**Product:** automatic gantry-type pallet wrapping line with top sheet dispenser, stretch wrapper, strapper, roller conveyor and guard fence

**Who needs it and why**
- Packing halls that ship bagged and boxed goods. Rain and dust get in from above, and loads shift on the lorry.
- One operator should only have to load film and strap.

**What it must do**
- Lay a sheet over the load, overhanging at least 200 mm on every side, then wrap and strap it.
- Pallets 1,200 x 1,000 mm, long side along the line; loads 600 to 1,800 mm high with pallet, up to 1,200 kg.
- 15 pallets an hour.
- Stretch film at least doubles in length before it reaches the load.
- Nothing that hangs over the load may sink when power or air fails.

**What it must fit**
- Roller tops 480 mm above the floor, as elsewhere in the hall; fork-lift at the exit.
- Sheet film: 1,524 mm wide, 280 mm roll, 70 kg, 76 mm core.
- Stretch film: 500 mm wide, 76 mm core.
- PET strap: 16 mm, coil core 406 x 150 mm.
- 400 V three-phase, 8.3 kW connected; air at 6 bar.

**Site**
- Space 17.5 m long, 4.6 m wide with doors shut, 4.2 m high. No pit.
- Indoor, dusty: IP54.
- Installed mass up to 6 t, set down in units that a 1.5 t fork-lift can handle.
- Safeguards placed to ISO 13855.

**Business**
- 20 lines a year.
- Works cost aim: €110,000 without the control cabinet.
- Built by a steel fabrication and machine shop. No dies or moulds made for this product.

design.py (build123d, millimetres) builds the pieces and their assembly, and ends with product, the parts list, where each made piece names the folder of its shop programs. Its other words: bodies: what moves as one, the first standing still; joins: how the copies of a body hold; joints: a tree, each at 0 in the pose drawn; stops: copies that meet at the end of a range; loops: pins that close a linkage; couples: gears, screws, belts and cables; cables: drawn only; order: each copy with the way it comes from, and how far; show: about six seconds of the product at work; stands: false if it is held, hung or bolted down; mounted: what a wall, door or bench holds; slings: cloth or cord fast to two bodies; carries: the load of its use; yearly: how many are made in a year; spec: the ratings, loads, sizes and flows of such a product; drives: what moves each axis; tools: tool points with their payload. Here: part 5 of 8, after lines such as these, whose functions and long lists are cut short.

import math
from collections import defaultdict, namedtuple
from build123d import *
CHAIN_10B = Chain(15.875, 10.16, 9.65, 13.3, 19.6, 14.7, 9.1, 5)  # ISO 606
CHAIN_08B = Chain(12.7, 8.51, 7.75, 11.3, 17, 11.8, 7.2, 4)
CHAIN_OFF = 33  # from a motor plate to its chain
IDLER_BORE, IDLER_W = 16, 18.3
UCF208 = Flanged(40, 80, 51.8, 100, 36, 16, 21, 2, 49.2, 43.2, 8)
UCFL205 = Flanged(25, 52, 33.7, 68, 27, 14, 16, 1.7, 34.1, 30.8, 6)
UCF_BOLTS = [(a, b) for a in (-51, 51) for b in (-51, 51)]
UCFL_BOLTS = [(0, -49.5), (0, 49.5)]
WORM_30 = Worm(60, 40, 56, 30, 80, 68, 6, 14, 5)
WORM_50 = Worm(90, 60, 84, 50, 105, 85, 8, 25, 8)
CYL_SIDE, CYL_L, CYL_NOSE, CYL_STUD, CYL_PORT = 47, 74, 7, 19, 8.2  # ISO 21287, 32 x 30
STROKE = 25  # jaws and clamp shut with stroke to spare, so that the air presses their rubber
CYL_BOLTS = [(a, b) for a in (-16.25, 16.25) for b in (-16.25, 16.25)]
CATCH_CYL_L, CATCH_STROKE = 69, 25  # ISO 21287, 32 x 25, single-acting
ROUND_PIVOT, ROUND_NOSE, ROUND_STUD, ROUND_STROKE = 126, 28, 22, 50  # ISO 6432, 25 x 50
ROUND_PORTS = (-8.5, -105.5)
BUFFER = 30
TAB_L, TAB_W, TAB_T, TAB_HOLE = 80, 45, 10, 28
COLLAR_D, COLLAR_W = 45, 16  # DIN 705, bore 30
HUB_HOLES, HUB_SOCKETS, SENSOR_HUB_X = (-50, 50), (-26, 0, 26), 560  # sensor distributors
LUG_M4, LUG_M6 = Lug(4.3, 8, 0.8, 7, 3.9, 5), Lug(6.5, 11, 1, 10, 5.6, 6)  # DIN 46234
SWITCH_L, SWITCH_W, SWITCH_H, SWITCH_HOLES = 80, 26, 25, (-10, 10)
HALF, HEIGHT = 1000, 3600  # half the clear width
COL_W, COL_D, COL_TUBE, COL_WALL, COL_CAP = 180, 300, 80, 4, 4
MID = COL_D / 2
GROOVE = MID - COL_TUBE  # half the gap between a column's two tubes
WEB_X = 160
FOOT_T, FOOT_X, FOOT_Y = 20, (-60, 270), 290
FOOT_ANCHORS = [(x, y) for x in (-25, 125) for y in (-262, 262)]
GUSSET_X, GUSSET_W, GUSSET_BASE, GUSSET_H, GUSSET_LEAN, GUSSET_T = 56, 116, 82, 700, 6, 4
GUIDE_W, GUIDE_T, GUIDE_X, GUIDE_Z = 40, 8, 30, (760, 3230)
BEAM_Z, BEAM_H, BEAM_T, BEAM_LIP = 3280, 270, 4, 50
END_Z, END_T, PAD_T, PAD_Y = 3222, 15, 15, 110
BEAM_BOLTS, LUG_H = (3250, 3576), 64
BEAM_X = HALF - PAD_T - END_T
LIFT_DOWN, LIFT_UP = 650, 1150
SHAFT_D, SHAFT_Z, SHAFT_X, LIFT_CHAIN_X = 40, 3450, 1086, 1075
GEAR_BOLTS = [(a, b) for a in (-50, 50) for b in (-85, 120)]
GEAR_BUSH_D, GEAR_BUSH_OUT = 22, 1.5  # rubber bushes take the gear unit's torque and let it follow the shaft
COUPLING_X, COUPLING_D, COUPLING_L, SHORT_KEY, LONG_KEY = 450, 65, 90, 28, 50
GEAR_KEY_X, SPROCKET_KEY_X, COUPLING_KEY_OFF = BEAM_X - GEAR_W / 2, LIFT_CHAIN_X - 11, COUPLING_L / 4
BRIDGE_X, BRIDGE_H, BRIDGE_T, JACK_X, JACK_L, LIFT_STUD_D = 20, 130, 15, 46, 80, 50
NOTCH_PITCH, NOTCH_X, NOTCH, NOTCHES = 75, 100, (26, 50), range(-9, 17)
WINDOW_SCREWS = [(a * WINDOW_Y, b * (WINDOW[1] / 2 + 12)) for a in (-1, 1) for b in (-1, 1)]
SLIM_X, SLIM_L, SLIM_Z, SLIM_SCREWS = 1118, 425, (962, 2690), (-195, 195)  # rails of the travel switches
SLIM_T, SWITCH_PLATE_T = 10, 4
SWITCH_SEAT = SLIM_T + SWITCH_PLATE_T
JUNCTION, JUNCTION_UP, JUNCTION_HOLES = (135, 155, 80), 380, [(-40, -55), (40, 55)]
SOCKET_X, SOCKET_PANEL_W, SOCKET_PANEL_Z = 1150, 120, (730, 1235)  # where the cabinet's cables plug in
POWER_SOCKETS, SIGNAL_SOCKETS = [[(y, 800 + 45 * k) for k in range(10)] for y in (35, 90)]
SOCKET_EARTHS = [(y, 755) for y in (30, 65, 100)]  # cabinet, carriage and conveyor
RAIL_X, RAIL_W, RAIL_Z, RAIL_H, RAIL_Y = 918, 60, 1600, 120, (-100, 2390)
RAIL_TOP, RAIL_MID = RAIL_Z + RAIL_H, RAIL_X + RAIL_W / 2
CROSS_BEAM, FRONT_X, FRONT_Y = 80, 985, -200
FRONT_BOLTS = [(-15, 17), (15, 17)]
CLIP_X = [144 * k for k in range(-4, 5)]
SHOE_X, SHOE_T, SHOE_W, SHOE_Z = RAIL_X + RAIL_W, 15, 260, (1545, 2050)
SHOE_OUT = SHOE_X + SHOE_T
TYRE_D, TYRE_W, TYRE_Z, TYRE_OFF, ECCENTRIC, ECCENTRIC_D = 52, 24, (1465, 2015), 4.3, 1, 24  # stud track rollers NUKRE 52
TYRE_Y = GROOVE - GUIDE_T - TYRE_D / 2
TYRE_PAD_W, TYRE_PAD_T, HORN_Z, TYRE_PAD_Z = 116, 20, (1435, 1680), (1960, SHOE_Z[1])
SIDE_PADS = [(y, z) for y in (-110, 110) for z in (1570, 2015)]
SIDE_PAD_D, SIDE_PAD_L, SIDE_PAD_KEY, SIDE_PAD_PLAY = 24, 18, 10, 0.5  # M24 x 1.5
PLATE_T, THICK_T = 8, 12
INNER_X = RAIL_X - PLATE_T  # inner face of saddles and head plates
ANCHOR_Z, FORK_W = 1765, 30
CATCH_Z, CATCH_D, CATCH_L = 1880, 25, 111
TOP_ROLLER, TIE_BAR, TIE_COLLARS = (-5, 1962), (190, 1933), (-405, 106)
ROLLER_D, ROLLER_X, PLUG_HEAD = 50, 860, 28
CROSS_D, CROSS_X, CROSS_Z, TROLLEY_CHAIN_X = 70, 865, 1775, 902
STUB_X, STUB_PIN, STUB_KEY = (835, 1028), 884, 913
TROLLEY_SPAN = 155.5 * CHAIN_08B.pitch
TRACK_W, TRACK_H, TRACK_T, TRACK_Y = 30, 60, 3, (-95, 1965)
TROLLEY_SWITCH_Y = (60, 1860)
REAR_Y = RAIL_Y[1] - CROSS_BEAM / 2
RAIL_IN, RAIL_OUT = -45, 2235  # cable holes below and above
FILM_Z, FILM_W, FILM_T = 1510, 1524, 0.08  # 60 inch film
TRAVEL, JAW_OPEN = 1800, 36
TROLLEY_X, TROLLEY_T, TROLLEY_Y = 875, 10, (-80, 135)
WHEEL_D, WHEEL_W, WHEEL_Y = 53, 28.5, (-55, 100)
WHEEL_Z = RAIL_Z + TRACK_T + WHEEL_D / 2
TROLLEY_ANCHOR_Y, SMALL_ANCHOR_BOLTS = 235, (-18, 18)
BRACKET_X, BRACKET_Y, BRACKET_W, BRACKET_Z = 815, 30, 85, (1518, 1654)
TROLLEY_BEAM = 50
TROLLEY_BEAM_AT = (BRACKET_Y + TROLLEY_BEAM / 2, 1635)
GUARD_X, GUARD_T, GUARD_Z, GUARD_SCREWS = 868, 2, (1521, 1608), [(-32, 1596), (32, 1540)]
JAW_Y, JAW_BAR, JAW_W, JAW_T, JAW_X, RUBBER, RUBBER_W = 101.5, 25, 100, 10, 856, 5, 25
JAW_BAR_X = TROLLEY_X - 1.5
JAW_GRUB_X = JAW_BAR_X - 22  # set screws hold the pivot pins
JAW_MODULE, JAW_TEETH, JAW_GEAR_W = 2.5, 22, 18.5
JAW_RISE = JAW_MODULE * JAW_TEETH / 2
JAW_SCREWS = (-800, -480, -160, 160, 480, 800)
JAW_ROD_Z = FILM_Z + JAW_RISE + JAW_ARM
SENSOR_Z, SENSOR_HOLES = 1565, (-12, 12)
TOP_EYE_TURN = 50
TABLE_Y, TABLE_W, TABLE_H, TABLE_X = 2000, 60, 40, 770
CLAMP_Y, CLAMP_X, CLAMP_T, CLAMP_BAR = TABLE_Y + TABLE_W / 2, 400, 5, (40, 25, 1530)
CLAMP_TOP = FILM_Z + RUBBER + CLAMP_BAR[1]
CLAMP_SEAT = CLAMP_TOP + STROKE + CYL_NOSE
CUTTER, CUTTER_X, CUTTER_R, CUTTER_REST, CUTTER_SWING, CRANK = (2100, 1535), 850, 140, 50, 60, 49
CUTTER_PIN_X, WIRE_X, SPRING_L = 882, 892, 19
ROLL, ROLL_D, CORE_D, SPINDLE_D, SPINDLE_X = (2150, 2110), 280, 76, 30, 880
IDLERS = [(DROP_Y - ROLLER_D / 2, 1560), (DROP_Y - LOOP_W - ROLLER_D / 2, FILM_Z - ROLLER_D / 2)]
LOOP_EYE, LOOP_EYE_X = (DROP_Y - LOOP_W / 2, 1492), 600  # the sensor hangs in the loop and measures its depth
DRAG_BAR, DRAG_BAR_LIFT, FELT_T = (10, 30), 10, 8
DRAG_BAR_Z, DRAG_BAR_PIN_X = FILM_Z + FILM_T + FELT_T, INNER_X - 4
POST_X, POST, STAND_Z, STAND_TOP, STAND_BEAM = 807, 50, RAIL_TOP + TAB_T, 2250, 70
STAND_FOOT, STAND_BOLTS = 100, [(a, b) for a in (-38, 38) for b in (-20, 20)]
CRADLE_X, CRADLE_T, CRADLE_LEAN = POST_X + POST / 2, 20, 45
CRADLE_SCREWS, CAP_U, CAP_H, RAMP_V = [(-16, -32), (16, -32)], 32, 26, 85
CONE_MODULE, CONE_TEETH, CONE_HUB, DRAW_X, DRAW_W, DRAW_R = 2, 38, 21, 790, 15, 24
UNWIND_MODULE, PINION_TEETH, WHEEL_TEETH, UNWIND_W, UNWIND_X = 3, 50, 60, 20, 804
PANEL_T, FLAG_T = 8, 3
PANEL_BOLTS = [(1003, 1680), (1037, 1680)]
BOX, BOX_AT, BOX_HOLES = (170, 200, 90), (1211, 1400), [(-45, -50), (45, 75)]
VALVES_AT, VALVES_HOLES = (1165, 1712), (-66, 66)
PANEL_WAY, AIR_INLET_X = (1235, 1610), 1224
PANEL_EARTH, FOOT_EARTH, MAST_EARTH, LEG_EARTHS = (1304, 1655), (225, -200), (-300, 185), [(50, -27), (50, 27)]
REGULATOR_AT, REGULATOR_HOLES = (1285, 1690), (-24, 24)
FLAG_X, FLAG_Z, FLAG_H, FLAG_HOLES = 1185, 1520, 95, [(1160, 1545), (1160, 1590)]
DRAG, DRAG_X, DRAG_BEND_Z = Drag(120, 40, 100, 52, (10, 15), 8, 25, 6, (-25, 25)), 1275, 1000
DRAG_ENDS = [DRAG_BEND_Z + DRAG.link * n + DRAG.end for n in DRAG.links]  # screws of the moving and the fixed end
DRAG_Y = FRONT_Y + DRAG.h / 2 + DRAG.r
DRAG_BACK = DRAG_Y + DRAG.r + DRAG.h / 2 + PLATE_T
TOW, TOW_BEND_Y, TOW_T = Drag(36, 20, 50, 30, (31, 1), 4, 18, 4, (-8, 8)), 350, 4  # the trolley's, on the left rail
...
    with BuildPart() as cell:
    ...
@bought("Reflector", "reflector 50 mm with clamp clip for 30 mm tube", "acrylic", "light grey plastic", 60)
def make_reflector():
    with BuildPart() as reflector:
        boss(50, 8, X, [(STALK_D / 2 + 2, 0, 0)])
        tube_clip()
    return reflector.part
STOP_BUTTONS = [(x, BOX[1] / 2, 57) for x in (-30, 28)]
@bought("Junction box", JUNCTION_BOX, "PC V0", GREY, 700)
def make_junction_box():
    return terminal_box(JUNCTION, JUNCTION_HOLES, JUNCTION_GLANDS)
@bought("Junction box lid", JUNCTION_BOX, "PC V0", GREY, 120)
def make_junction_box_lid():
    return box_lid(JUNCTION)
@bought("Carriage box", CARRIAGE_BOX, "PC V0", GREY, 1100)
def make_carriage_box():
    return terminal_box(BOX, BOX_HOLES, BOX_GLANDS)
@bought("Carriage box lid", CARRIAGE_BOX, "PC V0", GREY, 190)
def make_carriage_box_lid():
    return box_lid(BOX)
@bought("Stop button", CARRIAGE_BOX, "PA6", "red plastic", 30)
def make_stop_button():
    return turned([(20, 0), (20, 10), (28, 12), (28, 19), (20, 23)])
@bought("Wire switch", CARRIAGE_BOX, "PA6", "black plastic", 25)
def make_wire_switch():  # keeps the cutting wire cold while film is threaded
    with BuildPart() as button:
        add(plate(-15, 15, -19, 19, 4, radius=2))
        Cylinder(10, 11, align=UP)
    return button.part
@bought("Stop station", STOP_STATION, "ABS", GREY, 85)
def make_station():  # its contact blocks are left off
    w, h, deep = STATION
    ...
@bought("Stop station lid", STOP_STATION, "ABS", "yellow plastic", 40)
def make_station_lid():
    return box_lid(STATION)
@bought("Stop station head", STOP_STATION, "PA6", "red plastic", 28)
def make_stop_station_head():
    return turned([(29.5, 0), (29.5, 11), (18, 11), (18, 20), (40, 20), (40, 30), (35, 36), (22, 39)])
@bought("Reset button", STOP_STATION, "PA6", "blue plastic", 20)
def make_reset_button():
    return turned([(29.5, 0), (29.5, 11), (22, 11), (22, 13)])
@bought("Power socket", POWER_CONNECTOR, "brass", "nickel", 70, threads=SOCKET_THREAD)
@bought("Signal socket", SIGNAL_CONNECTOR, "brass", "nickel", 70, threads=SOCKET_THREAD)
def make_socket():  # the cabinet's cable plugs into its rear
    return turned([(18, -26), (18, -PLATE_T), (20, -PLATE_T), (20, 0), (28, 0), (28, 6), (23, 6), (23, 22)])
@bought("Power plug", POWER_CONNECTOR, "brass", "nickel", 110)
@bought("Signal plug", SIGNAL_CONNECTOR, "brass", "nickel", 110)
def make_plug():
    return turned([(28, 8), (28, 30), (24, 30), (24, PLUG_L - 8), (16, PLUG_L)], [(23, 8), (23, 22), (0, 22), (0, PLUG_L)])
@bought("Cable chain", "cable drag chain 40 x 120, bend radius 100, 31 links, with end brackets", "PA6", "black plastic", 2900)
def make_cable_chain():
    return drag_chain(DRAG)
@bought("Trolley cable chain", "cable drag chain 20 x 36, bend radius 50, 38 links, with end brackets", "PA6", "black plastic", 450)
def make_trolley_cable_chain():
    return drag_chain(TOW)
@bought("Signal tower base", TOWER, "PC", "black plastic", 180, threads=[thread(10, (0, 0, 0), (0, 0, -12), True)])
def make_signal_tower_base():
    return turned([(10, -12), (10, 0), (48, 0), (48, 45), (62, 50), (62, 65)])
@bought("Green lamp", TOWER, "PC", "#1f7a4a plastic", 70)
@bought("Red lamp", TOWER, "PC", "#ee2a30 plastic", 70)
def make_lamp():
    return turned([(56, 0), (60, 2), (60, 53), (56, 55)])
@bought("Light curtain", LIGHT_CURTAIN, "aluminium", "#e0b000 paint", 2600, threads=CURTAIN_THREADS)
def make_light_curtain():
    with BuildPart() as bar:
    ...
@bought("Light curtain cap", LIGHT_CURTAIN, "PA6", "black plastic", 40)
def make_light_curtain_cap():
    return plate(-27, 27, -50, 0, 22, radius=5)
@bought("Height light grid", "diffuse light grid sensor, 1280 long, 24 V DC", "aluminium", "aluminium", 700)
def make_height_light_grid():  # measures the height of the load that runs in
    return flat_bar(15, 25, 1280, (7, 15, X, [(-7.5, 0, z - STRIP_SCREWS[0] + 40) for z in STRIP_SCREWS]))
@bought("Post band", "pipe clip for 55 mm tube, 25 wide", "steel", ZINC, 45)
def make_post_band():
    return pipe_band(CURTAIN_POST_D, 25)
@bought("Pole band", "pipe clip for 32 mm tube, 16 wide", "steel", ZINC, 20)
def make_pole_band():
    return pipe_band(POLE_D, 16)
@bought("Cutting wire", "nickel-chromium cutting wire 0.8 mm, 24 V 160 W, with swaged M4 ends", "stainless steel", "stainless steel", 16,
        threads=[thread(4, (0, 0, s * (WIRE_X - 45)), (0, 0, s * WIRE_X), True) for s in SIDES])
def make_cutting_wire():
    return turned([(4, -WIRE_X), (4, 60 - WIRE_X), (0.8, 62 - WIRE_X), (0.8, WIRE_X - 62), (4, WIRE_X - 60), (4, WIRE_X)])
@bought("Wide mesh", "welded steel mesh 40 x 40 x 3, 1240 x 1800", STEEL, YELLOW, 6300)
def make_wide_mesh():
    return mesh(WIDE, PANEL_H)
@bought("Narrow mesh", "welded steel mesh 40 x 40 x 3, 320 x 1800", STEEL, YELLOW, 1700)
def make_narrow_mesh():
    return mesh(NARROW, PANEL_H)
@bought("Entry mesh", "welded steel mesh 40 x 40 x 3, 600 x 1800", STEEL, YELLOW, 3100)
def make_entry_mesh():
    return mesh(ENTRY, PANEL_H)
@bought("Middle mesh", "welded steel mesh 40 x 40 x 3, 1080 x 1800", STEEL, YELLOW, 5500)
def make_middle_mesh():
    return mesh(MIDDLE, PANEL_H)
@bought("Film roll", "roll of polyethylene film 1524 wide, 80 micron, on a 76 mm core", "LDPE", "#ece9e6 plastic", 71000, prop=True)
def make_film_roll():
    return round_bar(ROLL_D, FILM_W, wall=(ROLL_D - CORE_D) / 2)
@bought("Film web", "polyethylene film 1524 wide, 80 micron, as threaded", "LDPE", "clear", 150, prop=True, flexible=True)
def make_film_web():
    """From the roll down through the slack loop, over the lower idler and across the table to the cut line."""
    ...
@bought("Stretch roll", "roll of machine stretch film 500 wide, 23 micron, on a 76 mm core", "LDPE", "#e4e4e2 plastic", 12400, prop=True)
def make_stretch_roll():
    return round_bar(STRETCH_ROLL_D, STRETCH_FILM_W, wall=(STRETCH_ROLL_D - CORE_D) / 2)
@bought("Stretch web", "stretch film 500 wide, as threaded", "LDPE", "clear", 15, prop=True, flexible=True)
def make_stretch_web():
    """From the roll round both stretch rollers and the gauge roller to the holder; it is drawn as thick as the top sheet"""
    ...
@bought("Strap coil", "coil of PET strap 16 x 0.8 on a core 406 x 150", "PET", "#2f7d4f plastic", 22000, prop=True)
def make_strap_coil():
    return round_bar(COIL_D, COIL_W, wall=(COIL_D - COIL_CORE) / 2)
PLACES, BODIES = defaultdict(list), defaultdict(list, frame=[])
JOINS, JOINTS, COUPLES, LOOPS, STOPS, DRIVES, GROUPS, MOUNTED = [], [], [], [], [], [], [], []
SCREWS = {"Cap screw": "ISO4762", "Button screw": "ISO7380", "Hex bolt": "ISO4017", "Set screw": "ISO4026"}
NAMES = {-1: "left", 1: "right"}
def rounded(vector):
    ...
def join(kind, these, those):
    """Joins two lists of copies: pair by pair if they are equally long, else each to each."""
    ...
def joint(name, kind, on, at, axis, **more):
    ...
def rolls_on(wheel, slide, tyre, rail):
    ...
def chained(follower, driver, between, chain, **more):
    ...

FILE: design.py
class Group:
    """Pieces that are put together in order. Places and ways are given in the group's own frame."""

    def __init__(self, name, body="frame", at=Location()):
        self.name, self.body, self.at, self.steps = name, body, at, []

    def seen_from(self, place, body=None):
        """The same group, with its places given from another origin."""
        view = Group(self.name, body or self.body, self.at * place)
        view.steps = self.steps
        return view

    def point(self, *p):
        return (self.at * Pos(*p)).position

    def way(self, move):
        return self.point(*move) - self.at.position

    def step(self, copies, way, travel):
        """way is a direction, or a list of moves from the place outward."""
        if isinstance(way, list):
            how = {"path": [rounded(self.way(move)) for move in way]}
        else:
            how = {"from": rounded(self.way(way)), "travel": travel}
        self.steps.append({"put": copies, **(how if self.steps else {})})

    def place(self, piece, places, body=None):
        names = []
        for place in places if isinstance(places, list) else [places]:
            PLACES[piece].append(self.at * place)
            names.append(f"{piece}-{len(PLACES[piece])}")
        BODIES[body or self.body] += names
        return names

    def fit(self, piece, places, way=Z, travel=60, body=None, **joins):
        """One step: copies of a piece come in from way. weld=, press= and so on name what they are joined to."""
        names = self.place(piece, places, body)
        self.step(names, way, travel)
        for kind, others in joins.items():
            for those in others if isinstance(others, tuple) else [others]:
                join(kind, names, those)
        return names

    def unit(self, parts, places, way=Z, travel=60):
        """One step: bought units, each of the parts (piece, body) or (piece, body, shift)."""
        places = places if isinstance(places, list) else [places]
        names = [self.place(piece, place * Location(*shift), body)[0] for place in places for piece, body, *shift in parts]
        self.step(names, way, travel)
        return names

    def screws(self, kind, d, length, points, way, body=None, washer=False, then=None, travel=None):
        """Screws whose heads bear at the points and face way; then is a further move out of a tight corner."""
        if washer:
            PIECES[f"Washer M{d}"] = {"bought": f"ISO7089 M{d}"}
            self.fit(f"Washer M{d}", [aim(p, way) for p in points], [way * (travel or 10), then] if then else way, 10, body)
            points = [Vector(p) + way * WASHERS[d][2] for p in points]
        piece = f"{kind} M{d}x{length}"
        PIECES[piece] = {"bought": f"{SCREWS[kind]} M{d}x{length}", "finish": ZINC}
        travel = travel or length + 5
        return self.fit(piece, [aim(p, way) for p in points], [way * travel, then] if then else way, travel, body)

    def set_screw(self, d, length, hub, radius, z, body=None, side=1, then=None, travel=None):
        """A set screw along y of the hub's place, its tip at radius from the axis."""
        top = (hub * Pos(0, side * (radius + length), z)).position
        return self.screws("Set screw", d, length, [top], (top - (hub * Pos(0, 0, z)).position).normalized(), body, then=then, travel=travel)

    def bolts(self, kind, length, points, way, grip):
        """M6 screws through grip, with lock nuts."""
        self.screws(kind, 6, length, points, way)
        self.fit("Lock nut", [aim(Vector(p) - way * grip, -way) for p in points], -way, length - grip + 2)

    def thread_in(self, piece, places, body=None):
        names = self.place(piece, places, body)
        self.steps.append({"put": names, "in_place": "threaded"})
        return names

    def add(self, group, way=Z, travel=100):
        GROUPS.append({"group": group.name, "steps": group.steps})
        self.step(["@" + group.name], way, travel)


def build_idler(name, on, place, stud, wheel, reach):
    """An idler sprocket on its stud; place is the stud's base."""
    g = Group(name + " set", on, place)
    base = g.fit(stud, Pos())
    _, teeth = g.unit([(wheel + " inner ring", on), (wheel, name)], Pos(0, 0, reach))
    g.fit("Circlip", Pos(0, 0, reach + IDLER_W / 2 + 0.05), Z, 10, snap=base)
    joint(name, "hinge", on, g.point(0, 0, reach), X)
    return g, teeth


def fit_cylinder(g, place, rod_body, out=0, travel=60, piece="Compact cylinder", length=CYL_L, elbow="Flow control", ports=CYL_PORTS, side=1):
    """A compact cylinder with its four screws and an elbow in each port; place is its front face."""
    back = (place * Pos(0, 0, -1)).position - place.position
    ram = Group(f"{piece.lower()} {len(PLACES[piece]) + 1}", g.body, place)
    parts = ram.unit([(piece, None), (piece + " rod", rod_body, (0, 0, out))], Pos())
    ram.fit(elbow, [aim(p, -Y, (-k * side, 0, -1)) for k, p in zip(SIDES, ports)], -Y, 15)
    g.add(ram, back, travel)
    g.screws("Cap screw", 5, 80, [(place * Pos(a, b, -length)).position for a, b in CYL_BOLTS], back)
    return parts


def fit_lugs(g, places, way=Z):
    g.fit("Earth lug", places, way, 15)
    g.screws("Button screw", 6, 8, [(place * Pos(0, 0, LUG_M6.t)).position for place in places], way)


def column_place(s):
    return Pos(s * HALF, MID) * Rot(0, 0, 90 - 90 * s)


def gusset_face(side):
    """The outer place of a gusset's face plate, in the frame of its column."""
    return Pos(GUSSET_X + GUSSET_W / 2, 0, FOOT_T) * Rot(0, 0, 90 + 90 * side) * facing(0, -MID - GUSSET_BASE, 0) * Rot(-GUSSET_LEAN, 0, 0)


def build_column(s):
    g = Group(f"{NAMES[s]} column", at=column_place(s))
    web = g.fit("Column web", across(WEB_X, 0, FOOT_T))
    g.fit("Notched bar", facing(NOTCH_X, THICK_T / 2, CATCH_Z), -X, weld=web)
    tubes, rails = [], {}
    for k in SIDES:
        half = Group(f"{NAMES[s]} column {'front' if k * s < 0 else 'rear'} tube", at=g.at)
        tube = half.fit("Switch column tube" if (s, k) == (1, -1) else "Column tube", Pos(COL_W / 2, k * PAD_Y, FOOT_T))
        rails[k * s], = half.fit("Guide rail", Pos(GUIDE_X, k * (GROOVE - GUIDE_T / 2), GUIDE_Z[0]), -k * Y, weld=tube)
        half.fit("Beam pad", across(-PAD_T, k * PAD_Y, END_Z), -X, weld=tube)
        half.fit("Column cap", Pos(0, k * PAD_Y, HEIGHT - COL_CAP), weld=tube)
        g.add(half, k * Y)
        tubes += tube
    join("weld", tubes, web)
    foot = g.fit("Foot plate", Pos(), -Z, weld=tubes)
    for k, tube in zip(SIDES, tubes):
        edges = [GUSSET_X + GUSSET_T * (k < 0), GUSSET_X + GUSSET_W - GUSSET_T * (k > 0)]
        gussets = g.fit("Gusset", [aim((x, k * MID, FOOT_T), k * X, k * Y) for x in edges], k * Y, 160, weld=([tube], foot))
        g.fit("Gusset face", gusset_face(k), k * Y, 160, weld=gussets)
    bridge = g.fit("Idler bridge", across(BRIDGE_X, 0, BRIDGE_TOP), -X, weld=tubes)
    g.fit("Idler tab", Pos(0, 0, BRIDGE_TOP), Z, weld=bridge)
    if s > 0:
        g.fit("Cable chain bracket", facing(DRAG_X - HALF, DRAG_BACK - MID, DRAG_ENDS[1]), X, weld=tubes[:1])
        g.fit("Socket panel", across(SOCKET_X - HALF, MID, 0), Y, weld=tubes[1:])
    idler_set, teeth = build_idler(f"{NAMES[s]} lift idler", "frame", g.at * across(BRIDGE_X + BRIDGE_T, 0, LIFT_IDLER_Z), "Lift idler stud", "Lift idler", LIFT_REACH)
    g.add(idler_set, [Z * -200, X * -300])
    g.screws("Hex bolt", 16, 35, [(BRIDGE_X, 0, LIFT_IDLER_Z)], -X, washer=True)
    g.fit("Jack nut", Pos(JACK_X, 0, BRIDGE_TOP + TAB_T), Z, 20)
    g.screws("Hex bolt", 10, JACK_L, [(JACK_X, 0, LIFT_IDLER_Z + LIFT_STUD_D / 2 + JACK_L)], Z)
    buffer, = g.fit("Buffer", Pos(LOW_BUFFER_X, 0, BRIDGE_TOP + TAB_T), Z, 20)
    fit_lugs(g, [Pos(*FOOT_EARTH, FOOT_T)])
    MOUNTED.extend(foot)
    return {"group": g, "rails": rails, "idler": teeth, "buffer": buffer}


def anchor_down(line, g, points, sole=SOLE_T, then=None):
    piece, travel = ("Small floor anchor", 75) if sole == SOLE_T else ("Floor anchor", 115)
    MOUNTED.extend(line.fit(piece, [g.at * Pos(x, y, sole) for x, y in points], [Z * travel, then] if then else Z, travel))


def erect_column(line, s, g):
    line.add(g, s * X, 300)
    anchor_down(line, g, FOOT_ANCHORS, FOOT_T)


def build_top_beam(line):
    g = Group("top beam", at=Pos(0, MID))
    deck = g.fit("Beam deck", Pos(0, 0, BEAM_Z + BEAM_H - BEAM_T))
    channels = [g.fit("Beam channel", Rot(0, 0, 90 + 90 * k) * across(-BEAM_X, -MID, BEAM_Z), k * Y, weld=deck)[0] for k in SIDES]
    stop_z = SHOE_Z[1] + LIFT_UP + BUFFER
    for s in SIDES:
        end = g.fit("Beam end plate", aim((s * BEAM_X, 0, SHAFT_Z), s * X, s * Y), s * X, weld=channels)
        g.fit("Stop tab", Pos(s * (BEAM_X - TAB_HOLE), 0, stop_z) * Rot(0, 0, 90 * s), -Z, weld=end)
        g.fit("Lifting lug", [facing(s * (BEAM_X - 28), k * (MID - 12) + PLATE_T / 2, BEAM_Z + BEAM_H) for k in SIDES], weld=(channels, end))
    buffers = g.fit("Buffer", [aim((s * (BEAM_X - TAB_HOLE), 0, stop_z), -Z) for s in SIDES], -Z, 20)
    g.fit("Gear unit bush", [across(BEAM_X, y, SHAFT_Z + z) for y, z in GEAR_BOLTS], X, 30, press=end)
    drive = g.unit([("Lift gearmotor", None), ("Lift gearmotor hollow shaft", "lift shaft")], across(BEAM_X - GEAR_BUSH_OUT, 0, SHAFT_Z), Z, 300)
    g.screws("Cap screw", 10, 35, [(BEAM_X + END_T + GEAR_BUSH_OUT, y, SHAFT_Z + z) for y, z in GEAR_BOLTS], X)
    middle = Group("keyed lift shaft", "lift shaft", g.at)
    bar = middle.fit("Lift shaft", across(-COUPLING_X, 0, SHAFT_Z))
    middle.fit("Lift sprocket key", [across(s * (COUPLING_X - COUPLING_KEY_OFF), 0, SHAFT_Z) for s in SIDES], Z, 20)
    for s in (1, -1):
        stub = Group(f"{NAMES[s]} keyed journal", "lift shaft", g.at)
        journal = stub.fit("Lift shaft journal", aim((s * COUPLING_X, 0, SHAFT_Z), s * X, s * Y))
        stub.fit("Lift sprocket key", across(s * (COUPLING_X + COUPLING_KEY_OFF), 0, SHAFT_Z), Z, 20)
        if s > 0:
            stub.fit("Gear unit key", across(GEAR_KEY_X, 0, SHAFT_Z), Z, 20)
            g.add(stub, -X, 300)
        g.fit("Shaft coupling", across(s * COUPLING_X, 0, SHAFT_Z), -X, 100, "lift shaft", clamp=journal + bar)
        g.add(middle if s > 0 else stub, -X, 100 if s > 0 else 700)
    sprockets = []
    for s in SIDES:
        seat = aim((s * (BEAM_X + END_T), 0, SHAFT_Z), s * X, -s * Y)
        g.unit([("Lift bearing housing", None), ("Lift bearing inner ring", "lift shaft")], seat, s * X, 120)
        g.screws("Hex bolt", 14, 30, [(s * (BEAM_X + END_T + UCF208.flange), y, SHAFT_Z + z) for y, z in UCF_BOLTS], s * X)
        g.set_screw(UCF208.screw, 8, seat, SHAFT_D / 2, UCF208.grub, "lift shaft", -1)
        g.fit("Lift sprocket key", across(s * SPROCKET_KEY_X, 0, SHAFT_Z), Z, 20, "lift shaft")
        hub = aim((s * LIFT_CHAIN_X, 0, SHAFT_Z), -s * X, -s * Y)
        sprockets += g.fit("Lift sprocket", hub, s * X, 60, "lift shaft")
        g.set_screw(6, 10, hub, key_top(SHAFT_D), SPROCKET_SCREW_Z, "lift shaft")
    line.add(g, Z, 450)
    for s in SIDES:
        for up, z in zip(SIDES, BEAM_BOLTS):
            line.screws("Hex bolt", 12, 30, [(s * BEAM_X, MID + k * PAD_Y, z) for k in SIDES], -s * X, washer=True, then=Z * 300 * up)
    joint("lift shaft", "hinge", "frame", (0, MID, SHAFT_Z), X)
    DRIVES.append({"joint": "lift", "by": drive, "rated": 5800, "peak": 11000, "speed": 117, "brake": True})
    return sprockets, buffers


def plate_at(s, x, t, y=0, z=0):
    """The place of a plate that lies from x to x + t on the right, or mirrors that on the left."""
    return across(x if s > 0 else -x - t, y, z)


def build_jaw(k):
    name = "upper jaw" if k > 0 else "lower jaw"
    g = Group(name + " set", name, aim((0, JAW_Y, FILM_Z + k * JAW_RISE), k * X))
    shaft = g.fit("Jaw shaft", Pos(0, 0, -JAW_BAR_X))
    if k > 0:
        g.fit("Jaw lever", Pos(0, 0, -PLATE_T / 2), Y, weld=shaft)
    jaw = g.fit("Jaw", Pos((JAW_W - JAW_BAR) / 2, -(JAW_BAR + JAW_T) / 2, -JAW_X), -Y)
    g.screws("Button screw", 6, 35, [(0, JAW_BAR / 2, x) for x in JAW_SCREWS], Y)
    g.fit("Rubber strip", aim((JAW_W - (JAW_BAR + RUBBER_W) / 2, -JAW_BAR / 2 - JAW_T, 0), -Y, Z), -Y, glue=jaw)
    gear, = g.fit("Jaw gear", Pos(0, 0, k * (JAW_X + 0.1) - JAW_GEAR_W * (k < 0)) * Rot(0, 0, 45 + 45 * k), k * Z)
    return g, gear


def fit_wheel(g, name, place, slide, track):
    way = (place * Pos(0, 0, 1)).position - place.position
    wheel, = g.fit("Wheel", place * Pos(0, 0, 0.1), way, 40, name)
    g.fit("Wheel screw", place, way, 50)
    joint(name, "hinge", g.body, (g.at * place).position, way)
    rolls_on(name, slide, wheel, track)


def fit_distributor(g, place, piece="Sensor distributor"):
    g.fit(piece, place)
    g.screws("Button screw", 4, 30, [(place * Pos(x, 0, SWITCH_H)).position for x in HUB_HOLES], Z)


def build_trolley(tracks):
    g = Group("gripper trolley", "trolley")
    beam = g.fit("Trolley beam", across(-TROLLEY_X, *TROLLEY_BEAM_AT))
    plates = [g.fit("Trolley plate", plate_at(s, TROLLEY_X, TROLLEY_T, 0, FILM_Z), s * X, weld=beam)[0] for s in SIDES]
    g.fit("Cylinder bracket", facing(0, BRACKET_Y, FILM_Z), -Y, weld=beam)
    g.fit("Outer bracket", [facing(s * BRACKET_X, BRACKET_Y, FILM_Z) for s in SIDES], -Y, weld=beam)
    g.fit("Trolley guard", across(-GUARD_X, BRACKET_Y, FILM_Z), -Z, 160)
    g.screws("Button screw", 5, 10, [(k * BRACKET_X + x, BRACKET_Y + 2, z) for k in (-1, 0, 1) for x, z in GUARD_SCREWS], Y)
    face = BRACKET_Y - PLATE_T
    cylinder = fit_cylinder(g, aim((0, face, JAW_ROD_Z), Y, Z), "jaw rod", STROKE, 80)
    clevis = g.fit("Clevis", aim((0, face + CYL_NOSE + STROKE, JAW_ROD_Z), Y), Y, 30, "jaw rod")
    gears = {}
    for k in (1, -1):
        jaw, gears[k] = build_jaw(k)
        g.add(jaw, -Z, 160)
        for s, side_plate in zip(SIDES, plates):
            g.fit("Jaw bush", aim((s * (TROLLEY_X + TROLLEY_T), JAW_Y, FILM_Z + k * JAW_RISE), s * X), s * X, 20, press=[side_plate])
            g.fit("Jaw pivot pin", aim((s * (JAW_BAR_X - 27), JAW_Y, FILM_Z + k * JAW_RISE), s * X), s * X, 50, jaw.body)
            g.set_screw(6, 6, jaw.at, 6, k * s * JAW_GRUB_X, jaw.body)
    pin_at = (0, JAW_Y + STROKE / 2, JAW_ROD_Z)
    g.fit("Clevis pin", aim((10, *pin_at[1:]), X, -Y), X, 30, "jaw rod", snap=clevis)
    for s, piece, turn in ((-1, "Photocell", TOP_EYE_TURN), (1, "Solenoid valve", 0)):
        g.fit(piece, facing(s * BRACKET_X, face, SENSOR_Z) * Rot(0, 0, turn), -Y)
        g.screws("Cap screw", 5, 30, [(x, face - SWITCH_H, z) for x, z in sensor_holes((s * BRACKET_X, SENSOR_Z), turn)], -Y)
    fit_distributor(g, Pos(-SENSOR_HUB_X, *TROLLEY_BEAM_AT) * Pos(0, 0, TROLLEY_BEAM / 2) * Rot(0, 0, 180))
    for s, track in zip(SIDES, tracks):
        for y, end in zip(WHEEL_Y, ("front", "rear")):
            fit_wheel(g, f"{NAMES[s]} {end} trolley wheel", aim((s * (TROLLEY_X + TROLLEY_T), y, WHEEL_Z), s * X), "trolley", track)
    joint("jaws", "hinge", "trolley", (0, JAW_Y, FILM_Z + JAW_RISE), X, moves="upper jaw", range=[0, JAW_OPEN])
    joint("lower jaw", "hinge", "trolley", (0, JAW_Y, FILM_Z - JAW_RISE), X, range=[-JAW_OPEN, 0])
    joint("jaw rod", "slide", "trolley", (0, face, JAW_ROD_Z), Y, range=[-STROKE, 0])
    COUPLES.append({"follows": "lower jaw", "drive": "jaws", "ratio": -1, "between": [gears[-1], gears[1]]})
    LOOPS.append({"between": ["upper jaw", "jaw rod"], "type": "slot", "at": pin_at, "axis": [1, 0, 0], "along": [0, *polar(1, JAW_SLOT)]})
    DRIVES.append({"joint": "jaws", "by": cylinder, "rated": 15, "peak": 18, "speed": 120})
    return g, plates


LIFT_CHAIN_Y = MID + pitch_radius(CHAIN_10B)


def weld_carriage(g):
    """The carriage's frame, MIG welded on a flat table."""
    rear = g.fit("Rear beam", across(-RAIL_X, REAR_Y, RAIL_TOP - CROSS_BEAM / 2))
    g.fit("Cylinder horn", [plate_at(s, CUTTER_X + 8.1, THICK_T, *CUTTER_EYE) for s in SIDES], weld=rear)
    g.fit("Stand pad", [Pos(s * POST_X, REAR_Y, RAIL_TOP) for s in SIDES], weld=rear)
    head = Group("clamp frame", "carriage")
    table = head.fit("Film table", across(-TABLE_X, CLAMP_Y, FILM_Z - TABLE_H / 2))
    cheeks = [head.fit("Table cheek", plate_at(s, TABLE_X, PLATE_T, CLAMP_Y, FILM_Z), s * X, weld=table)[0] for s in SIDES]
    bridge = head.fit("Clamp bridge", across(-INNER_X, CLAMP_Y, CLAMP_SEAT), weld=cheeks)
    head.fit("Loop sensor tab", across(LOOP_EYE_X - TAB_T, *LOOP_EYE), Y, weld=bridge)
    heads = [head.fit("Head plate", plate_at(s, INNER_X, PLATE_T, *CUTTER), s * X, weld=bridge)[0] for s in SIDES]
    found = defaultdict(list, heads=heads)
    for s in SIDES:
        side = Group(f"{NAMES[s]} carriage side", "carriage")
        rail = side.fit("Side rail", facing(s * RAIL_MID, RAIL_Y[1], RAIL_Z + RAIL_H / 2))
        side.fit("Rail end plate", facing(s * RAIL_MID, RAIL_Y[0], RAIL_Z), -Y, weld=rail)
        found["tracks"] += side.fit("Track", aim((s * RAIL_X, TRACK_Y[0], RAIL_Z + TRACK_H / 2), Y, -s * Z), -s * X, weld=rail)
        side.fit("Track stop", facing(s * (RAIL_X - TAB_L / 2), TRACK_Y[1] + TAB_T, RAIL_Z + TRACK_H / 2), -s * X, weld=rail)
        uprights = side.fit("Shoe upright", [Pos(s * RAIL_MID, MID + k * (SHOE_W / 2 - 20), RAIL_TOP) * Rot(0, 0, 90 - 90 * k) for k in SIDES], weld=rail)
        found["caps"] += side.fit("Shoe cap", Pos(s * RAIL_MID, MID, SHOE_Z[1] - PLATE_T), weld=uprights)
        shoe = side.fit("Shoe plate", plate_at(s, SHOE_X, SHOE_T, MID, CROSS_Z), s * X, weld=rail + uprights)
        side.fit("Saddle plate", plate_at(s, INNER_X, PLATE_T, *TOP_ROLLER), -s * X, weld=uprights)
        found["horns"] += side.fit("Roller horn", plate_at(s, SHOE_OUT, TYRE_PAD_T, MID, CROSS_Z), s * X, weld=shoe)
        side.fit("Roller pad", plate_at(s, SHOE_OUT, TYRE_PAD_T, MID, CROSS_Z), s * X, weld=shoe)
        reach = side.fit("Anchor plate", aim((s * SHOE_OUT, LIFT_CHAIN_Y + 5, ANCHOR_Z), -Y, s * X), s * X, weld=shoe)
        found["anchors"] += side.fit("Lift chain anchor", aim((s * LIFT_CHAIN_X, LIFT_CHAIN_Y, ANCHOR_Z), -s * Z, s * X), s * X, weld=reach)
        side.fit("Trolley motor plate" if s > 0 else "Trolley idler plate", plate_at(s, TROLLEY_CHAIN_X + CHAIN_OFF, PLATE_T, MID + TROLLEY_SPAN, CROSS_Z), weld=rail)
        side.fit("Catch sleeve", aim((s * SHOE_OUT, MID, CATCH_Z), s * X), s * X, weld=shoe)
        g.add(side, s * X)
        found["rails"] += rail
    g.add(head, -Z, 300)
    join("weld", found["rails"], rear)
    join("weld", found["rails"], heads)
    return found


def fit_film_roller(g, name, y, z, way, travel):
    roller = Group(name + " set", name, Pos(0, y, z))
    tube = roller.fit("Film roller tube", across(-ROLLER_X, 0, 0))
    for s in SIDES:
        plug = roller.fit("Film roller plug", aim((s * ROLLER_X, 0, 0), s * X), s * X, glue=tube)
        rings = roller.unit([("Roller bearing inner ring", "carriage"), ("Roller bearing outer ring", None)], aim((s * (ROLLER_X + PLUG_HEAD - 14), 0, 0), s * X), s * X)
        join("press", rings[1:], plug)
    roller.fit("Film roller axle", across(-INNER_X, 0, 0), X, 1850, "carriage")
    for s in SIDES:
        roller.fit("Film roller spacer", aim((s * (ROLLER_X + PLUG_HEAD + 0.1), 0, 0), s * X), s * X, 30, "carriage")
    g.add(roller, way, travel)
    for s in SIDES:
        g.screws("Hex bolt", 10, 25, [(s * RAIL_X, y, z)], s * X)
    joint(name, "hinge", "carriage", (0, y, z), X)
    return tube[0]


def fit_drag_bar(g, idler, heads):
    y, middle = IDLERS[1][0], DRAG_BAR_Z + DRAG_BAR[1] / 2
    drag = Group("felted drag bar", "drag bar")
    bar = drag.fit("Drag bar", across(-RAIL_X - 4, y, middle))
    felt, = drag.fit("Drag felt", Pos(0, y, DRAG_BAR_Z - FELT_T), -Z, glue=bar)
    g.add(drag, [Z * 6, X * 1900])
    g.fit("Spring pin", [aim((s * DRAG_BAR_PIN_X, y, middle), Y) for s in SIDES], -Y, 30, "drag bar", press=bar)
    joint("drag bar", "slide", "carriage", (0, y, middle), Z, range=[0, DRAG_BAR_LIFT], holds_by="hand")  # lifted to thread the film
    STOPS.extend({"joint": "drag bar", "at": at, "between": pair} for at, pair in ((0, [felt, idler]), (DRAG_BAR_LIFT, [bar[0], heads[1]])))


def fit_clamp(g):
    bar = Group("faced clamp bar", "clamp")
    metal = bar.fit("Clamp bar", across(-CLAMP_BAR[2] / 2, CLAMP_Y, CLAMP_TOP - CLAMP_BAR[1] / 2))
    bar.fit("Rubber strip", Pos(0, CLAMP_Y, FILM_Z), -Z, glue=metal)
    g.add(bar, -Y, 100)
    cylinders = [fit_cylinder(g, aim((s * CLAMP_X, CLAMP_Y, CLAMP_SEAT), -Z, -Y), "clamp", STROKE) for s in SIDES]
    fit_distributor(g, Pos(SENSOR_HUB_X, CLAMP_Y, CLAMP_SEAT))
    fit_distributor(g, Pos(0, CLAMP_Y, CLAMP_SEAT), "Air manifold")
    joint("clamp", "slide", "carriage", (0, CLAMP_Y, CLAMP_TOP), Z, range=[0, STROKE])
    DRIVES.append({"joint": "clamp", "by": cylinders[1], "rated": 830, "peak": 966, "speed": 85})  # two cylinders give this, and one is named


def fit_cutter(g, heads):
    wire = polar(CUTTER_R, 180 + CUTTER_REST, CUTTER)
    hubs = []
    for s, head in zip(SIDES, heads):
        barrel, rod = f"{NAMES[s]} cutter cylinder", f"{NAMES[s]} cutter rod"
        ram = Group(barrel + " set", barrel, aim((s * CUTTER_X, CUTTER_EYE[0], CUTTER_EYE[1] - ROUND_PIVOT), -Z, -X))
        cylinder = ram.unit([("Cutter cylinder", None), ("Cutter cylinder rod", rod, (0, 0, 0.5))], Pos())
        clevis = ram.fit("Clevis", Pos(0, 0, ROUND_NOSE + 0.5), Z, 30, rod)
        ram.fit("Flow control", [aim((0, 15, z), Y, s * X) for z in ROUND_PORTS], Y, 15)
        g.add(ram, [X * -40 * s, Z * 350])
        g.fit("Eye screw", aim((s * (CUTTER_X + 8.1), *CUTTER_EYE), -s * X), -s * X, 40)
        joint(barrel, "hinge", "carriage", (s * CUTTER_X, *CUTTER_EYE), X, range=[-1, 3])
        joint(rod, "slide", barrel, (s * CUTTER_X, *CRANK_PIN), -Z, range=[-0.5, ROUND_STROKE - 0.5])
        LOOPS.append({"between": [rod, "cutter"], "at": [s * CUTTER_X, *CRANK_PIN], "axis": [1, 0, 0]})
        g.fit("Cutter bush", aim((s * INNER_X, *CUTTER), -s * X), -s * X, 25, press=[head])
        lever = Group(f"{NAMES[s]} cutter lever", "cutter")
        blade = lever.fit("Cutter lever", across(s * CUTTER_X - PLATE_T / 2, *CUTTER))
        hubs += lever.fit("Lever hub", aim((s * (CUTTER_X + PLATE_T / 2), *CUTTER), s * X), s * X, weld=blade)
        lever.fit("Wire insulator", aim((s * (CUTTER_X + PLATE_T / 2), *wire), s * X), s * X, 20)
        g.add(lever, -Z, 200)
        g.fit("Clevis pin", aim((s * (CUTTER_X - 10), *CRANK_PIN), -s * X, Z), -s * X, 30, rod, snap=clevis)
    shaft = g.fit("Cutter shaft", across(-INNER_X - 18, *CUTTER), X, 1900, "cutter")
    g.fit("Spring pin", [Pos(s * CUTTER_PIN_X, *CUTTER) for s in SIDES], -Z, 50, "cutter", press=(hubs, shaft))
    g.fit("Cutting wire", across(0, *wire), X, 1800, "cutter")
    seat = CUTTER_X + PLATE_T / 2 + INSULATOR[-1][1]
    PIECES["Washer M4"] = {"bought": "ISO7089 M4"}
    stack = [("Wire spring", SPRING_L), ("Washer M4", WASHERS[4][2]), ("Wire nut", WIRE_NUT_H), ("Wire lug", LUG_M4.t), ("Wire nut", WIRE_NUT_H)]
    for piece, height in stack:
        for s in SIDES:
            g.fit(piece, aim((s * seat, *wire), s * X), s * X, 40, "cutter")
        seat += height
    joint("cutter", "hinge", "carriage", (0, *CUTTER), -X, range=[0, CUTTER_SWING])  # the controller frees it only with the trolley away
    DRIVES.append({"joint": "cutter", "by": cylinder, "rated": 20, "peak": 25, "speed": 60})  # two cylinders give this, and one is named


def fit_trolley_drive(g):
    shaft = Group("cross shaft weldment", "cross shaft")
    tube = shaft.fit("Cross shaft tube", across(-CROSS_X, MID, CROSS_Z))
    hubs = [shaft.fit("Cross shaft hub", aim((s * CROSS_X, MID, CROSS_Z), s * X), s * X, weld=tube)[0] for s in SIDES]
    g.add(shaft, Z, 400)
    sprockets = []
    for s, hub in zip(SIDES, hubs):
        def along(x):
            return aim((s * x, MID, CROSS_Z), s * X, s * Y)
        sprockets += g.fit("Sprocket", along(TROLLEY_CHAIN_X), [Z * 85, X * -200 * s, Y * 300], body="cross shaft")
        stub = Group(f"{NAMES[s]} keyed stub", "cross shaft")
        bar = stub.fit("Stub shaft", along(STUB_X[0]))
        stub.fit("Stub key", along(STUB_KEY), Z, 20)
        g.add(stub, s * X, 250)
        g.fit("Spring pin", aim((s * STUB_PIN, MID, CROSS_Z), Y), -Y, 50, "cross shaft", press=[hub] + bar)
        g.set_screw(6, 10, along(TROLLEY_CHAIN_X), key_top(25), SPROCKET_SCREW_Z, "cross shaft", then=Vector(-40 * s, 0, 70))
        seat = along(SHOE_OUT)
        g.unit([("Cross bearing housing", None), ("Cross bearing inner ring", "cross shaft")], seat, [X * 38 * s, Y * -200])
        g.screws("Hex bolt", 14, 30, [(s * (SHOE_OUT + UCFL205.flange), MID, CROSS_Z + z) for y, z in UCFL_BOLTS], s * X)
        g.set_screw(UCFL205.screw, 6, seat, 12.5, UCFL205.grub, "cross shaft", -1)
    far, face = MID + TROLLEY_SPAN, TROLLEY_CHAIN_X + CHAIN_OFF
    output = aim((face + PLATE_T, far, CROSS_Z), -X, -Y)
    drive = g.unit([("Travel gearmotor", None), ("Travel gearmotor shaft", "trolley motor")], output, X, 80)
    g.screws("Cap screw", 8, 22, [(face, *p) for p in worm_bolts(WORM_50, (far, CROSS_Z))], -X, washer=True)
    hub = across(TROLLEY_CHAIN_X, far, CROSS_Z)
    driver, = g.fit("Sprocket", hub, -X, 28, "trolley motor")
    g.set_screw(6, 10, hub, key_top(25), SPROCKET_SCREW_Z, "trolley motor")
    idler_set, teeth = build_idler("trolley idler", "carriage", across(-face, far, CROSS_Z), "Short idler stud", "Idler", CHAIN_OFF)
    g.add(idler_set)
    g.screws("Hex bolt", 10, 25, [(-face - PLATE_T, far, CROSS_Z)], -X, washer=True)
    anchors = [g.fit("Chain anchor", aim((s * TROLLEY_CHAIN_X, TROLLEY_ANCHOR_Y, TROLLEY_CHAIN_Z), s * Y, s * X), Y, 120, "trolley")[0] for s in SIDES]
    g.fit("Tow bracket", aim((-TROLLEY_X, TOW_START, TROLLEY_CHAIN_Z), Y, -X), [Z * 30, Y * 200], body="trolley")
    for s, face_x in zip(SIDES, (TROLLEY_X - TOW_T, TROLLEY_X)):
        g.screws("Button screw", 6, 20, [(s * face_x, TROLLEY_ANCHOR_Y + y, TROLLEY_CHAIN_Z) for y in SMALL_ANCHOR_BOLTS], -s * X, "trolley")
    chains = g.thread_in("Trolley chain", [across(s * TROLLEY_CHAIN_X, MID, CROSS_Z) for s in SIDES])
    for s in SIDES:
        g.screws("Cap screw", 4, 40, [(s * TROLLEY_X, TROLLEY_ANCHOR_Y + y, TROLLEY_CHAIN_Z) for y in fork_screws(SMALL_FORK)], -s * X, "trolley")
    g.fit("Trolley cable chain", aim((-RAIL_MID, TOW_BEND_Y, (RAIL_TOP + TOW_TOP) / 2), -X, Z), -X, 120)
    for way, y, z, body in ((Z, TOW_ENDS[0], RAIL_TOP, None), (-Z, TOW_ENDS[1], TOW_TOP, "trolley")):
        g.screws("Button screw", TOW.screw, 10, [Vector(x - RAIL_MID, y, z) + way * TOW.screw for x in TOW.holes], way, body)
    joint("cross shaft", "hinge", "carriage", (0, MID, CROSS_Z), X)
    joint("trolley motor", "hinge", "carriage", (TROLLEY_CHAIN_X, far, CROSS_Z), X)
    chained("trolley motor", "trolley", [driver, anchors[1]], chains[1], ratio=math.degrees(1 / pitch_radius(CHAIN_08B)))
    chained("cross shaft", "trolley motor", [sprockets[1], driver], chains[1])
    chained("trolley idler", "cross shaft", [teeth, sprockets[0]], chains[0])
    DRIVES.append({"joint": "trolley", "by": drive, "rated": 950, "peak": 1800, "speed": 275, "brake": True})


def fit_guide_rollers(g, columns):
    for s in SIDES:
        g.fit("Side pad", [aim((s * (HALF - SIDE_PAD_PLAY), MID + y, z), -s * X) for y, z in SIDE_PADS], s * X, 25)
        for k, end in zip(SIDES, ("front", "rear")):
            g.screws("Set screw", 6, 6, [(s * (SHOE_X + SHOE_T / 2), MID + y + k * (SIDE_PAD_D / 2 + 6), z) for y, z in SIDE_PADS if k * y > 0], k * Y)
            for up, z, level in zip(SIDES, TYRE_Z, ("lower", "upper")):
                name = f"{NAMES[s]} {level} {end} guide roller"
                seat = aim((s * (SHOE_OUT + TYRE_PAD_T), MID + k * TYRE_Y, z), s * X, up * Z)
                _, tyre = g.unit([("Guide roller stud", None), ("Guide roller", name)], seat, s * X)
                g.fit("Guide roller nut", aim((s * SHOE_OUT, MID + k * TYRE_Y, z), -s * X), -s * X, 160 if up > 0 else 30)
                joint(name, "hinge", "carriage", (seat * Pos(0, 0, TYRE_OFF + TYRE_W / 2)).position, X)
                rolls_on(name, "lift", tyre, columns[s]["rails"][k])


def fit_catches(g):
    for s, name in zip(SIDES, ("left catch", "catch")):
        face = aim((s * SHOE_X, MID, CATCH_Z), s * X, -s * Z)
        cylinder = fit_cylinder(g, face, name, 0, 100, "Catch cylinder", CATCH_CYL_L, "Quick exhaust valve", CYL_PORTS[:1], s)
        g.fit("Catch bolt", face * Pos(0, 0, CYL_NOSE), s * X, 120, name)
        joint(name, "slide", "carriage", face.position, s * X, range=[0, CATCH_STROKE])
        DRIVES.append({"joint": name, "by": cylinder, "rated": 25, "peak": 380, "speed": 250})  # out by the spring, back by air


def fit_collar(g, place, way, travel, body=None, piece="Set collar"):
    collar = g.fit(piece, place, way, travel, body)
    g.set_screw(8, 8, place, 15, COLLAR_W / 2, body)
    return collar


PINION_AXIS, PINION_TURN = shifted([PINION_AT], *ROLL)[0], 90  # a tooth of the pinion points up at a gap of the spindle's gear

def build_roll_stand():
    g = Group("roll stand", "carriage")
    beam = g.fit("Stand beam", across(-CRADLE_X, REAR_Y, STAND_TOP - STAND_BEAM / 2))
    posts = g.fit("Stand post", [Pos(s * POST_X, REAR_Y, STAND_Z + PLATE_T) for s in SIDES], -Z, weld=beam)
    g.fit("Stand foot", [Pos(s * POST_X, REAR_Y, STAND_Z) for s in SIDES], -Z, weld=posts)
    for s, post in zip(SIDES, posts):
        g.fit("Cradle plate", plate_at(s, CRADLE_X, PLATE_T, *ROLL), s * X, weld=[post])
    for s in SIDES:
        g.fit("Cradle block", cradle(s), s * X)
        heads = [(s * (CRADLE_X + PLATE_T + CRADLE_T), *p) for p in shifted(leaning(CRADLE_SCREWS), *ROLL)]
        g.fit("Cradle sleeve", [aim(p, -s * X) for p in heads], s * X, 30)
        g.screws("Button screw", 6, 35, heads, s * X, washer=True)
    drive = g.unit([("Unwind gearmotor", None), ("Unwind gearmotor shaft", "unwind motor")], across(-CRADLE_X - PLATE_T, *PINION_AXIS), -X)
    g.screws("Button screw", 6, 16, [(-CRADLE_X, *p) for p in worm_bolts(WORM_30, PINION_AXIS)], X)
    joint("unwind motor", "hinge", "carriage", (-UNWIND_X, *PINION_AXIS), X)
    DRIVES.append({"joint": "unwind", "by": drive, "rated": 14, "peak": 27, "speed": 223})
    return g


def cradle(s):
    return plate_at(s, CRADLE_X + PLATE_T, CRADLE_T, *ROLL) * Rot(0, 0, CRADLE_LEAN)


def load_roll(line):
    g = Group("loaded spindle", "roll", across(0, *ROLL) * Rot(0, 0, CRADLE_LEAN))
    spindle = g.fit("Roll spindle", Pos(0, 0, -SPINDLE_X))
    for s in SIDES:
        cone = aim((0, 0, s * FILM_W / 2), s * Z)
        g.fit("Core cone", cone, s * Z, 200)
        if s < 0:
            g.set_screw(6, 10, cone, SPINDLE_D / 2, CONE_SCREW_Z)
            g.fit("Film roll", Pos(0, 0, -FILM_W / 2), Z, 1700)
    g.fit("Draw collar", Pos(0, 0, DRAW_X), Z, 120)
    g.set_screw(8, 25, Pos(0, 0, DRAW_X), SPINDLE_D / 2, DRAW_W / 2)
    g.screws("Set screw", 8, 25, [(s * DRAW_R, 0, FILM_W / 2 + CONE_HUB + 25) for s in SIDES], Z)
    g.set_screw(6, 10, cone, SPINDLE_D / 2, CONE_SCREW_Z)
    gear = g.fit("Spindle gear", Pos(0, 0, -UNWIND_X), -Z, 120)
    g.fit("Spring pin", aim((0, 0, 11 - UNWIND_X), Y), Y, 150, press=gear + spindle)
    for s in SIDES:
        fit_collar(g, aim((0, 0, s * (CRADLE_X + PLATE_T + CRADLE_T + 0.3)), s * Z), s * Z, 30)
    mouth = Vector(0, *polar(1, 90 + CRADLE_LEAN))
    line.add(g, [mouth * RAMP_V, Z * 400])
    line.fit("Cradle cap", [cradle(s) for s in SIDES], mouth, 40, "carriage")
    line.screws("Cap screw", 8, 50, [(cradle(s) * Pos(k * CAP_U, CAP_H, CRADLE_T / 2)).position for s in SIDES for k in SIDES], mouth, "carriage", washer=True)
    hub = across(-UNWIND_X, *PINION_AXIS) * Rot(0, 0, PINION_TURN)
    pinion, = line.fit("Unwind pinion", hub, [X * 36, Y * -300], body="unwind motor")
    line.set_screw(6, 10, hub, WORM_30.shaft / 2, PINION.long / 2, "unwind motor")
    line.thread_in("Film web", across(-FILM_W / 2, TABLE_Y, FILM_Z), "carriage")
    joint("unwind", "hinge", "carriage", (0, *ROLL), X, moves="roll")
    COUPLES.append({"follows": "unwind motor", "drive": "unwind", "ratio": -WHEEL_TEETH / PINION_TEETH, "between": [pinion, gear[0]]})


def build_front_beam():
    g = Group("front beam", "carriage")
    beam = g.fit("Front beam", across(-FRONT_X, FRONT_Y + CROSS_BEAM / 2, RAIL_TOP - CROSS_BEAM / 2))
    g.fit("Front beam flange", [facing(s * RAIL_MID, RAIL_Y[0] - THICK_T, RAIL_Z) for s in SIDES], Y, weld=beam)
    g.fit("Front beam tail", facing(FRONT_X, FRONT_Y + THICK_T, PANEL_BOLTS[0][1]), X, weld=beam)
    g.fit("Cable clip", [Pos(x, FRONT_Y + CROSS_BEAM / 2 + 20, RAIL_TOP) for x in CLIP_X], Z, 15)
    stops = [aim((s * FRONT_BUFFER[0], FRONT_Y + CROSS_BEAM, FRONT_BUFFER[1]), Y, s * Z) for s in SIDES]
    g.fit("Track stop", stops, Y, weld=beam)
    return g, g.fit("Buffer", [stop * Pos(0, 0, TAB_T) for stop in stops], Y, 20)


def build_carriage(columns):
    g = Group("carriage set", "carriage")
    joint("lift", "slide", "frame", (0, MID, CROSS_Z), Z, moves="carriage", range=[-LIFT_DOWN, LIFT_UP])
    joint("trolley", "slide", "carriage", (0, 0, WHEEL_Z), Y, range=[0, TRAVEL])
    frame = weld_carriage(g)
    for way, y, z in ((-Z, RAIL_IN, RAIL_Z), (Z, RAIL_OUT, RAIL_TOP)):
        g.fit("Grommet", [aim((s * RAIL_MID, y, z), way) for s in SIDES], way, 20, snap=frame["rails"])
    far = g.fit("Buffer", [facing(s * (RAIL_X - TAB_L / 2), TRACK_Y[1], RAIL_Z + TRACK_H / 2) for s in SIDES], -Y, 20)
    trolley, plates = build_trolley(frame["tracks"])
    g.add(trolley, -Y, 420)
    front, near = build_front_beam()
    g.add(front, -Y)
    g.screws("Hex bolt", 10, 25, [(s * RAIL_MID + x, FRONT_Y + CROSS_BEAM, RAIL_Z + z) for s in SIDES for x, z in FRONT_BOLTS], -Y)
    STOPS.extend({"joint": "trolley", "at": at, "between": [plates[1], buffers[1]]} for at, buffers in ((0, near), (TRAVEL, far)))
    fit_trolley_drive(g)
    fit_clamp(g)
    fit_cutter(g, frame["heads"])
    fit_film_roller(g, "upper idler", *IDLERS[0], Y, 200)
    fit_drag_bar(g, fit_film_roller(g, "lower idler", *IDLERS[1], -Z, 200), frame["heads"])
    fit_film_roller(g, "top roller", *TOP_ROLLER, Z, 200)
    tie = Group("tie bar with collars", "carriage")
    tie.fit("Tie bar", across(-INNER_X, *TIE_BAR))
    for s, x in zip(SIDES, TIE_COLLARS):
        fit_collar(tie, across(x - COLLAR_W / 2, *TIE_BAR), s * X, 850, piece="Tie bar collar")
    g.add(tie, Z, 200)
    for s in SIDES:
        g.screws("Hex bolt", 10, 25, [(s * RAIL_X, *TIE_BAR)], s * X, travel=175)
    g.fit("Loop sensor", across(LOOP_EYE_X, *LOOP_EYE), X, 30)
    g.screws("Cap screw", 5, 30, [(LOOP_EYE_X + SWITCH_H, *p) for p in sensor_holes(LOOP_EYE)], X)
    g.fit("Travel switch", [aim((RAIL_MID, y, RAIL_Z), -Z, -X) for y in TROLLEY_SWITCH_Y], -Z)
    g.screws("Button screw", 4, 30, [(RAIL_MID + x, y, RAIL_Z - SWITCH_H) for y in TROLLEY_SWITCH_Y for x in SWITCH_HOLES], -Z)
    fit_catches(g)
    fit_guide_rollers(g, columns)
    g.add(build_roll_stand())
    g.screws("Cap screw", 8, 16, [(s * POST_X + x, REAR_Y + y, STAND_Z + PLATE_T) for s in SIDES for x, y in STAND_BOLTS], Z)
    return g, frame


BOX_PLACE = facing(BOX_AT[0], FRONT_Y - PANEL_T, BOX_AT[1])


def fit_junction_box(g, place):
    out = (place * Pos(0, 0, 1)).position - place.position
    g.fit("Junction box", place, out)
    g.screws("Button screw", 4, 10, [(place * Pos(*p, 4)).position for p in JUNCTION_HOLES], out)
    g.fit("Junction box lid", place, out)


def fit_sockets(g, plugs, place, way):
    """place gives a socket's place from its seat on the panel."""
    for kind, seats in (("Power", POWER_SOCKETS), ("Signal", SIGNAL_SOCKETS)):
        places = [place(*seat) for seat in seats]
        g.unit([(kind + " socket", None), (kind + " plug", None)], places[:plugs[kind]], way, 40)
        if places[plugs[kind]:]:
            g.fit(kind + " socket", places[plugs[kind]:], way, 40)


def fit_electrics(line):
    for z in SLIM_Z:
        line.fit("Switch rail", Pos(SLIM_X, -SLIM_T / 2, z - SLIM_L / 2), -Y)
        line.screws("Button screw", 4, 30, [(SLIM_X, -SLIM_T, z + dz) for dz in SLIM_SCREWS], -Y)
        line.fit("Switch plate", facing(SLIM_X, -SLIM_T, z), -Y)
        line.screws("Button screw", 5, 10, [(SLIM_X, -SWITCH_SEAT, z + dz) for dz in (-25, 25)], -Y)
        line.fit("Travel switch", aim((FLAG_X, -SWITCH_SEAT, z - 18), -Y, Z), -Y)
        line.screws("Button screw", 4, 30, [(FLAG_X, -SWITCH_SEAT - SWITCH_H, z - 18 + dz) for dz in SWITCH_HOLES], -Y)
    for s in (1, -1):  # sensors on the right; guards on the left
        fit_junction_box(line, column_place(s) * gusset_face(-1) * Pos(0, JUNCTION_UP, GUSSET_T))
    fit_sockets(line, PLUGS, lambda y, z: across(SOCKET_X + PLATE_T, COL_D + y, z), X)
    fit_lugs(line, [aim((SOCKET_X + PLATE_T, COL_D + y, z), X, -Z) for y, z in SOCKET_EARTHS[1:]], X)
    inlet = (AIR_INLET_X, DRAG_BACK, DRAG_ENDS[1])
    line.fit("Air inlet valve", aim(inlet, Y), Y)
    line.screws("Cap screw", 5, 30, [Vector(inlet) + (x, SWITCH_H, 0) for x in SENSOR_HOLES], Y)
    g = Group("wired valve panel", "carriage")
    face = FRONT_Y - PANEL_T
    panel = g.fit("Valve panel", facing(FRONT_X, FRONT_Y, RAIL_TOP))
    g.fit("Panel grommet", facing(PANEL_WAY[0], face, PANEL_WAY[1]), -Y, 20, snap=panel)
    fit_lugs(g, [aim((PANEL_EARTH[0], FRONT_Y, PANEL_EARTH[1]), Y, -Z)], Y)
    g.fit("Switch flag", Pos(FLAG_X, FRONT_Y, FLAG_Z), Y)
    g.screws("Button screw", 5, 10, [(x, FRONT_Y + FLAG_T, z) for x, z in FLAG_HOLES], Y)
    for piece, (x, z), fixings in (("Valve island", VALVES_AT, VALVES_HOLES), ("Air regulator", REGULATOR_AT, REGULATOR_HOLES)):
        g.fit(piece, facing(x, face, z), -Y)
        g.screws("Cap screw", 5, 30, [(x + dx, face - SWITCH_H, z) for dx in fixings], -Y)
    g.unit([("Carriage box", None), *[("Stop button", None, p, (-90, 0, 0)) for p in STOP_BUTTONS]], BOX_PLACE, -Y)
    g.screws("Button screw", 4, 10, [(BOX_PLACE * Pos(*p, 4)).position for p in BOX_HOLES], -Y)
    g.unit([("Carriage box lid", None), ("Wire switch", None, (12, -58, BOX[2]))], BOX_PLACE, -Y)
    line.fit("Cable chain", across(DRAG_X, DRAG_Y, DRAG_BEND_Z), X, 200)
    line.add(g, -Y)
    line.screws("Cap screw", 8, 16, [(x, face, z) for x, z in PANEL_BOLTS], -Y, "carriage")
    for s, z, body in zip(SIDES, DRAG_ENDS, ("carriage", "frame")):
        line.screws("Cap screw", 6, 12, [(DRAG_X + x, DRAG_Y + s * (DRAG.r + DRAG.h / 2 - DRAG.screw), z) for x in DRAG.holes], -s * Y, body)


def build_dispenser(line):
    columns = {s: build_column(s) for s in SIDES}
    carriage_set, carriage = build_carriage(columns)
    erect_column(line, -1, columns[-1]["group"])
    line.add(carriage_set, X, 300)
    erect_column(line, 1, columns[1]["group"])
    sprockets, buffers = build_top_beam(line)
    chains = line.thread_in("Lift chain", [aim((s * LIFT_CHAIN_X, MID, SHAFT_Z), X, -Z) for s in SIDES])
    for s in SIDES:
        line.screws("Cap screw", 5, FORK_W, [(s * (LIFT_CHAIN_X + FORK_W / 2), LIFT_CHAIN_Y, ANCHOR_Z + z) for z in fork_screws(LIFT_FORK)], s * X, "carriage", travel=120)
        hatches = [column_place(s) * across(WEB_X + COL_WALL, 0, z) for z in (ANCHOR_Z, SHAFT_Z)]
        line.fit("Column hatch", hatches, s * X)
        line.screws("Button screw", 4, 6, [(hatch * Pos(*p, 2)).position for hatch in hatches for p in WINDOW_SCREWS], s * X)
    chained("lift shaft", "lift", [sprockets[1], carriage["anchors"][1]], chains[1], ratio=math.degrees(1 / pitch_radius(CHAIN_10B)))
    for s, wheel, chain in zip(SIDES, sprockets, chains):
        chained(f"{NAMES[s]} lift idler", "lift shaft", [columns[s]["idler"], wheel], chain)
    STOPS.append({"joint": "lift", "at": -LIFT_DOWN, "between": [carriage["horns"][1], columns[1]["buffer"]]})
    STOPS.append({"joint": "lift", "at": LIFT_UP, "between": [carriage["caps"][1], buffers[1]]})
    fit_electrics(line)
    load_roll(line)


def lengthwise(s, x, y0, y1, z):
    """The place of a folded strip from y0 to y1, its x pointing away from the line's middle."""
    return aim((s * x, y1 if s > 0 else y0, z), -s * Y, s * X)


def fit_stalk(g, s, y, piece, out, top, sensor, z, turn=0):
    """A stalk on side s of a conveyor section, with its sensor or reflector at z."""
    x = s * (FRAME_X[s] + FRAME_T + STALK_T)
    post = Group(f"{g.name} {NAMES[s]} stalk at {y:.0f}", at=g.at * Pos(x, y, STALK_Z[0]))
    flange = post.fit("Stalk flange", aim((0, 0, 0), -s * X))
    tube = post.fit(piece, Rot(0, 0, 90 - 90 * s), s * X, weld=flange)
    post.fit(sensor, Pos(s * out, 0, z - STALK_Z[0]) * Rot(0, 0, turn), Z, 160, clamp=tube)
    post.fit("Stalk plug", Pos(s * out, 0, top - STALK_Z[0]), press=tube)
    g.add(post, s * X)
    g.bolts("Button screw", 20, [(x, y + dy, STALK_Z[0]) for dy in STALK_HOLES], s * X, STALK_T + FRAME_T)
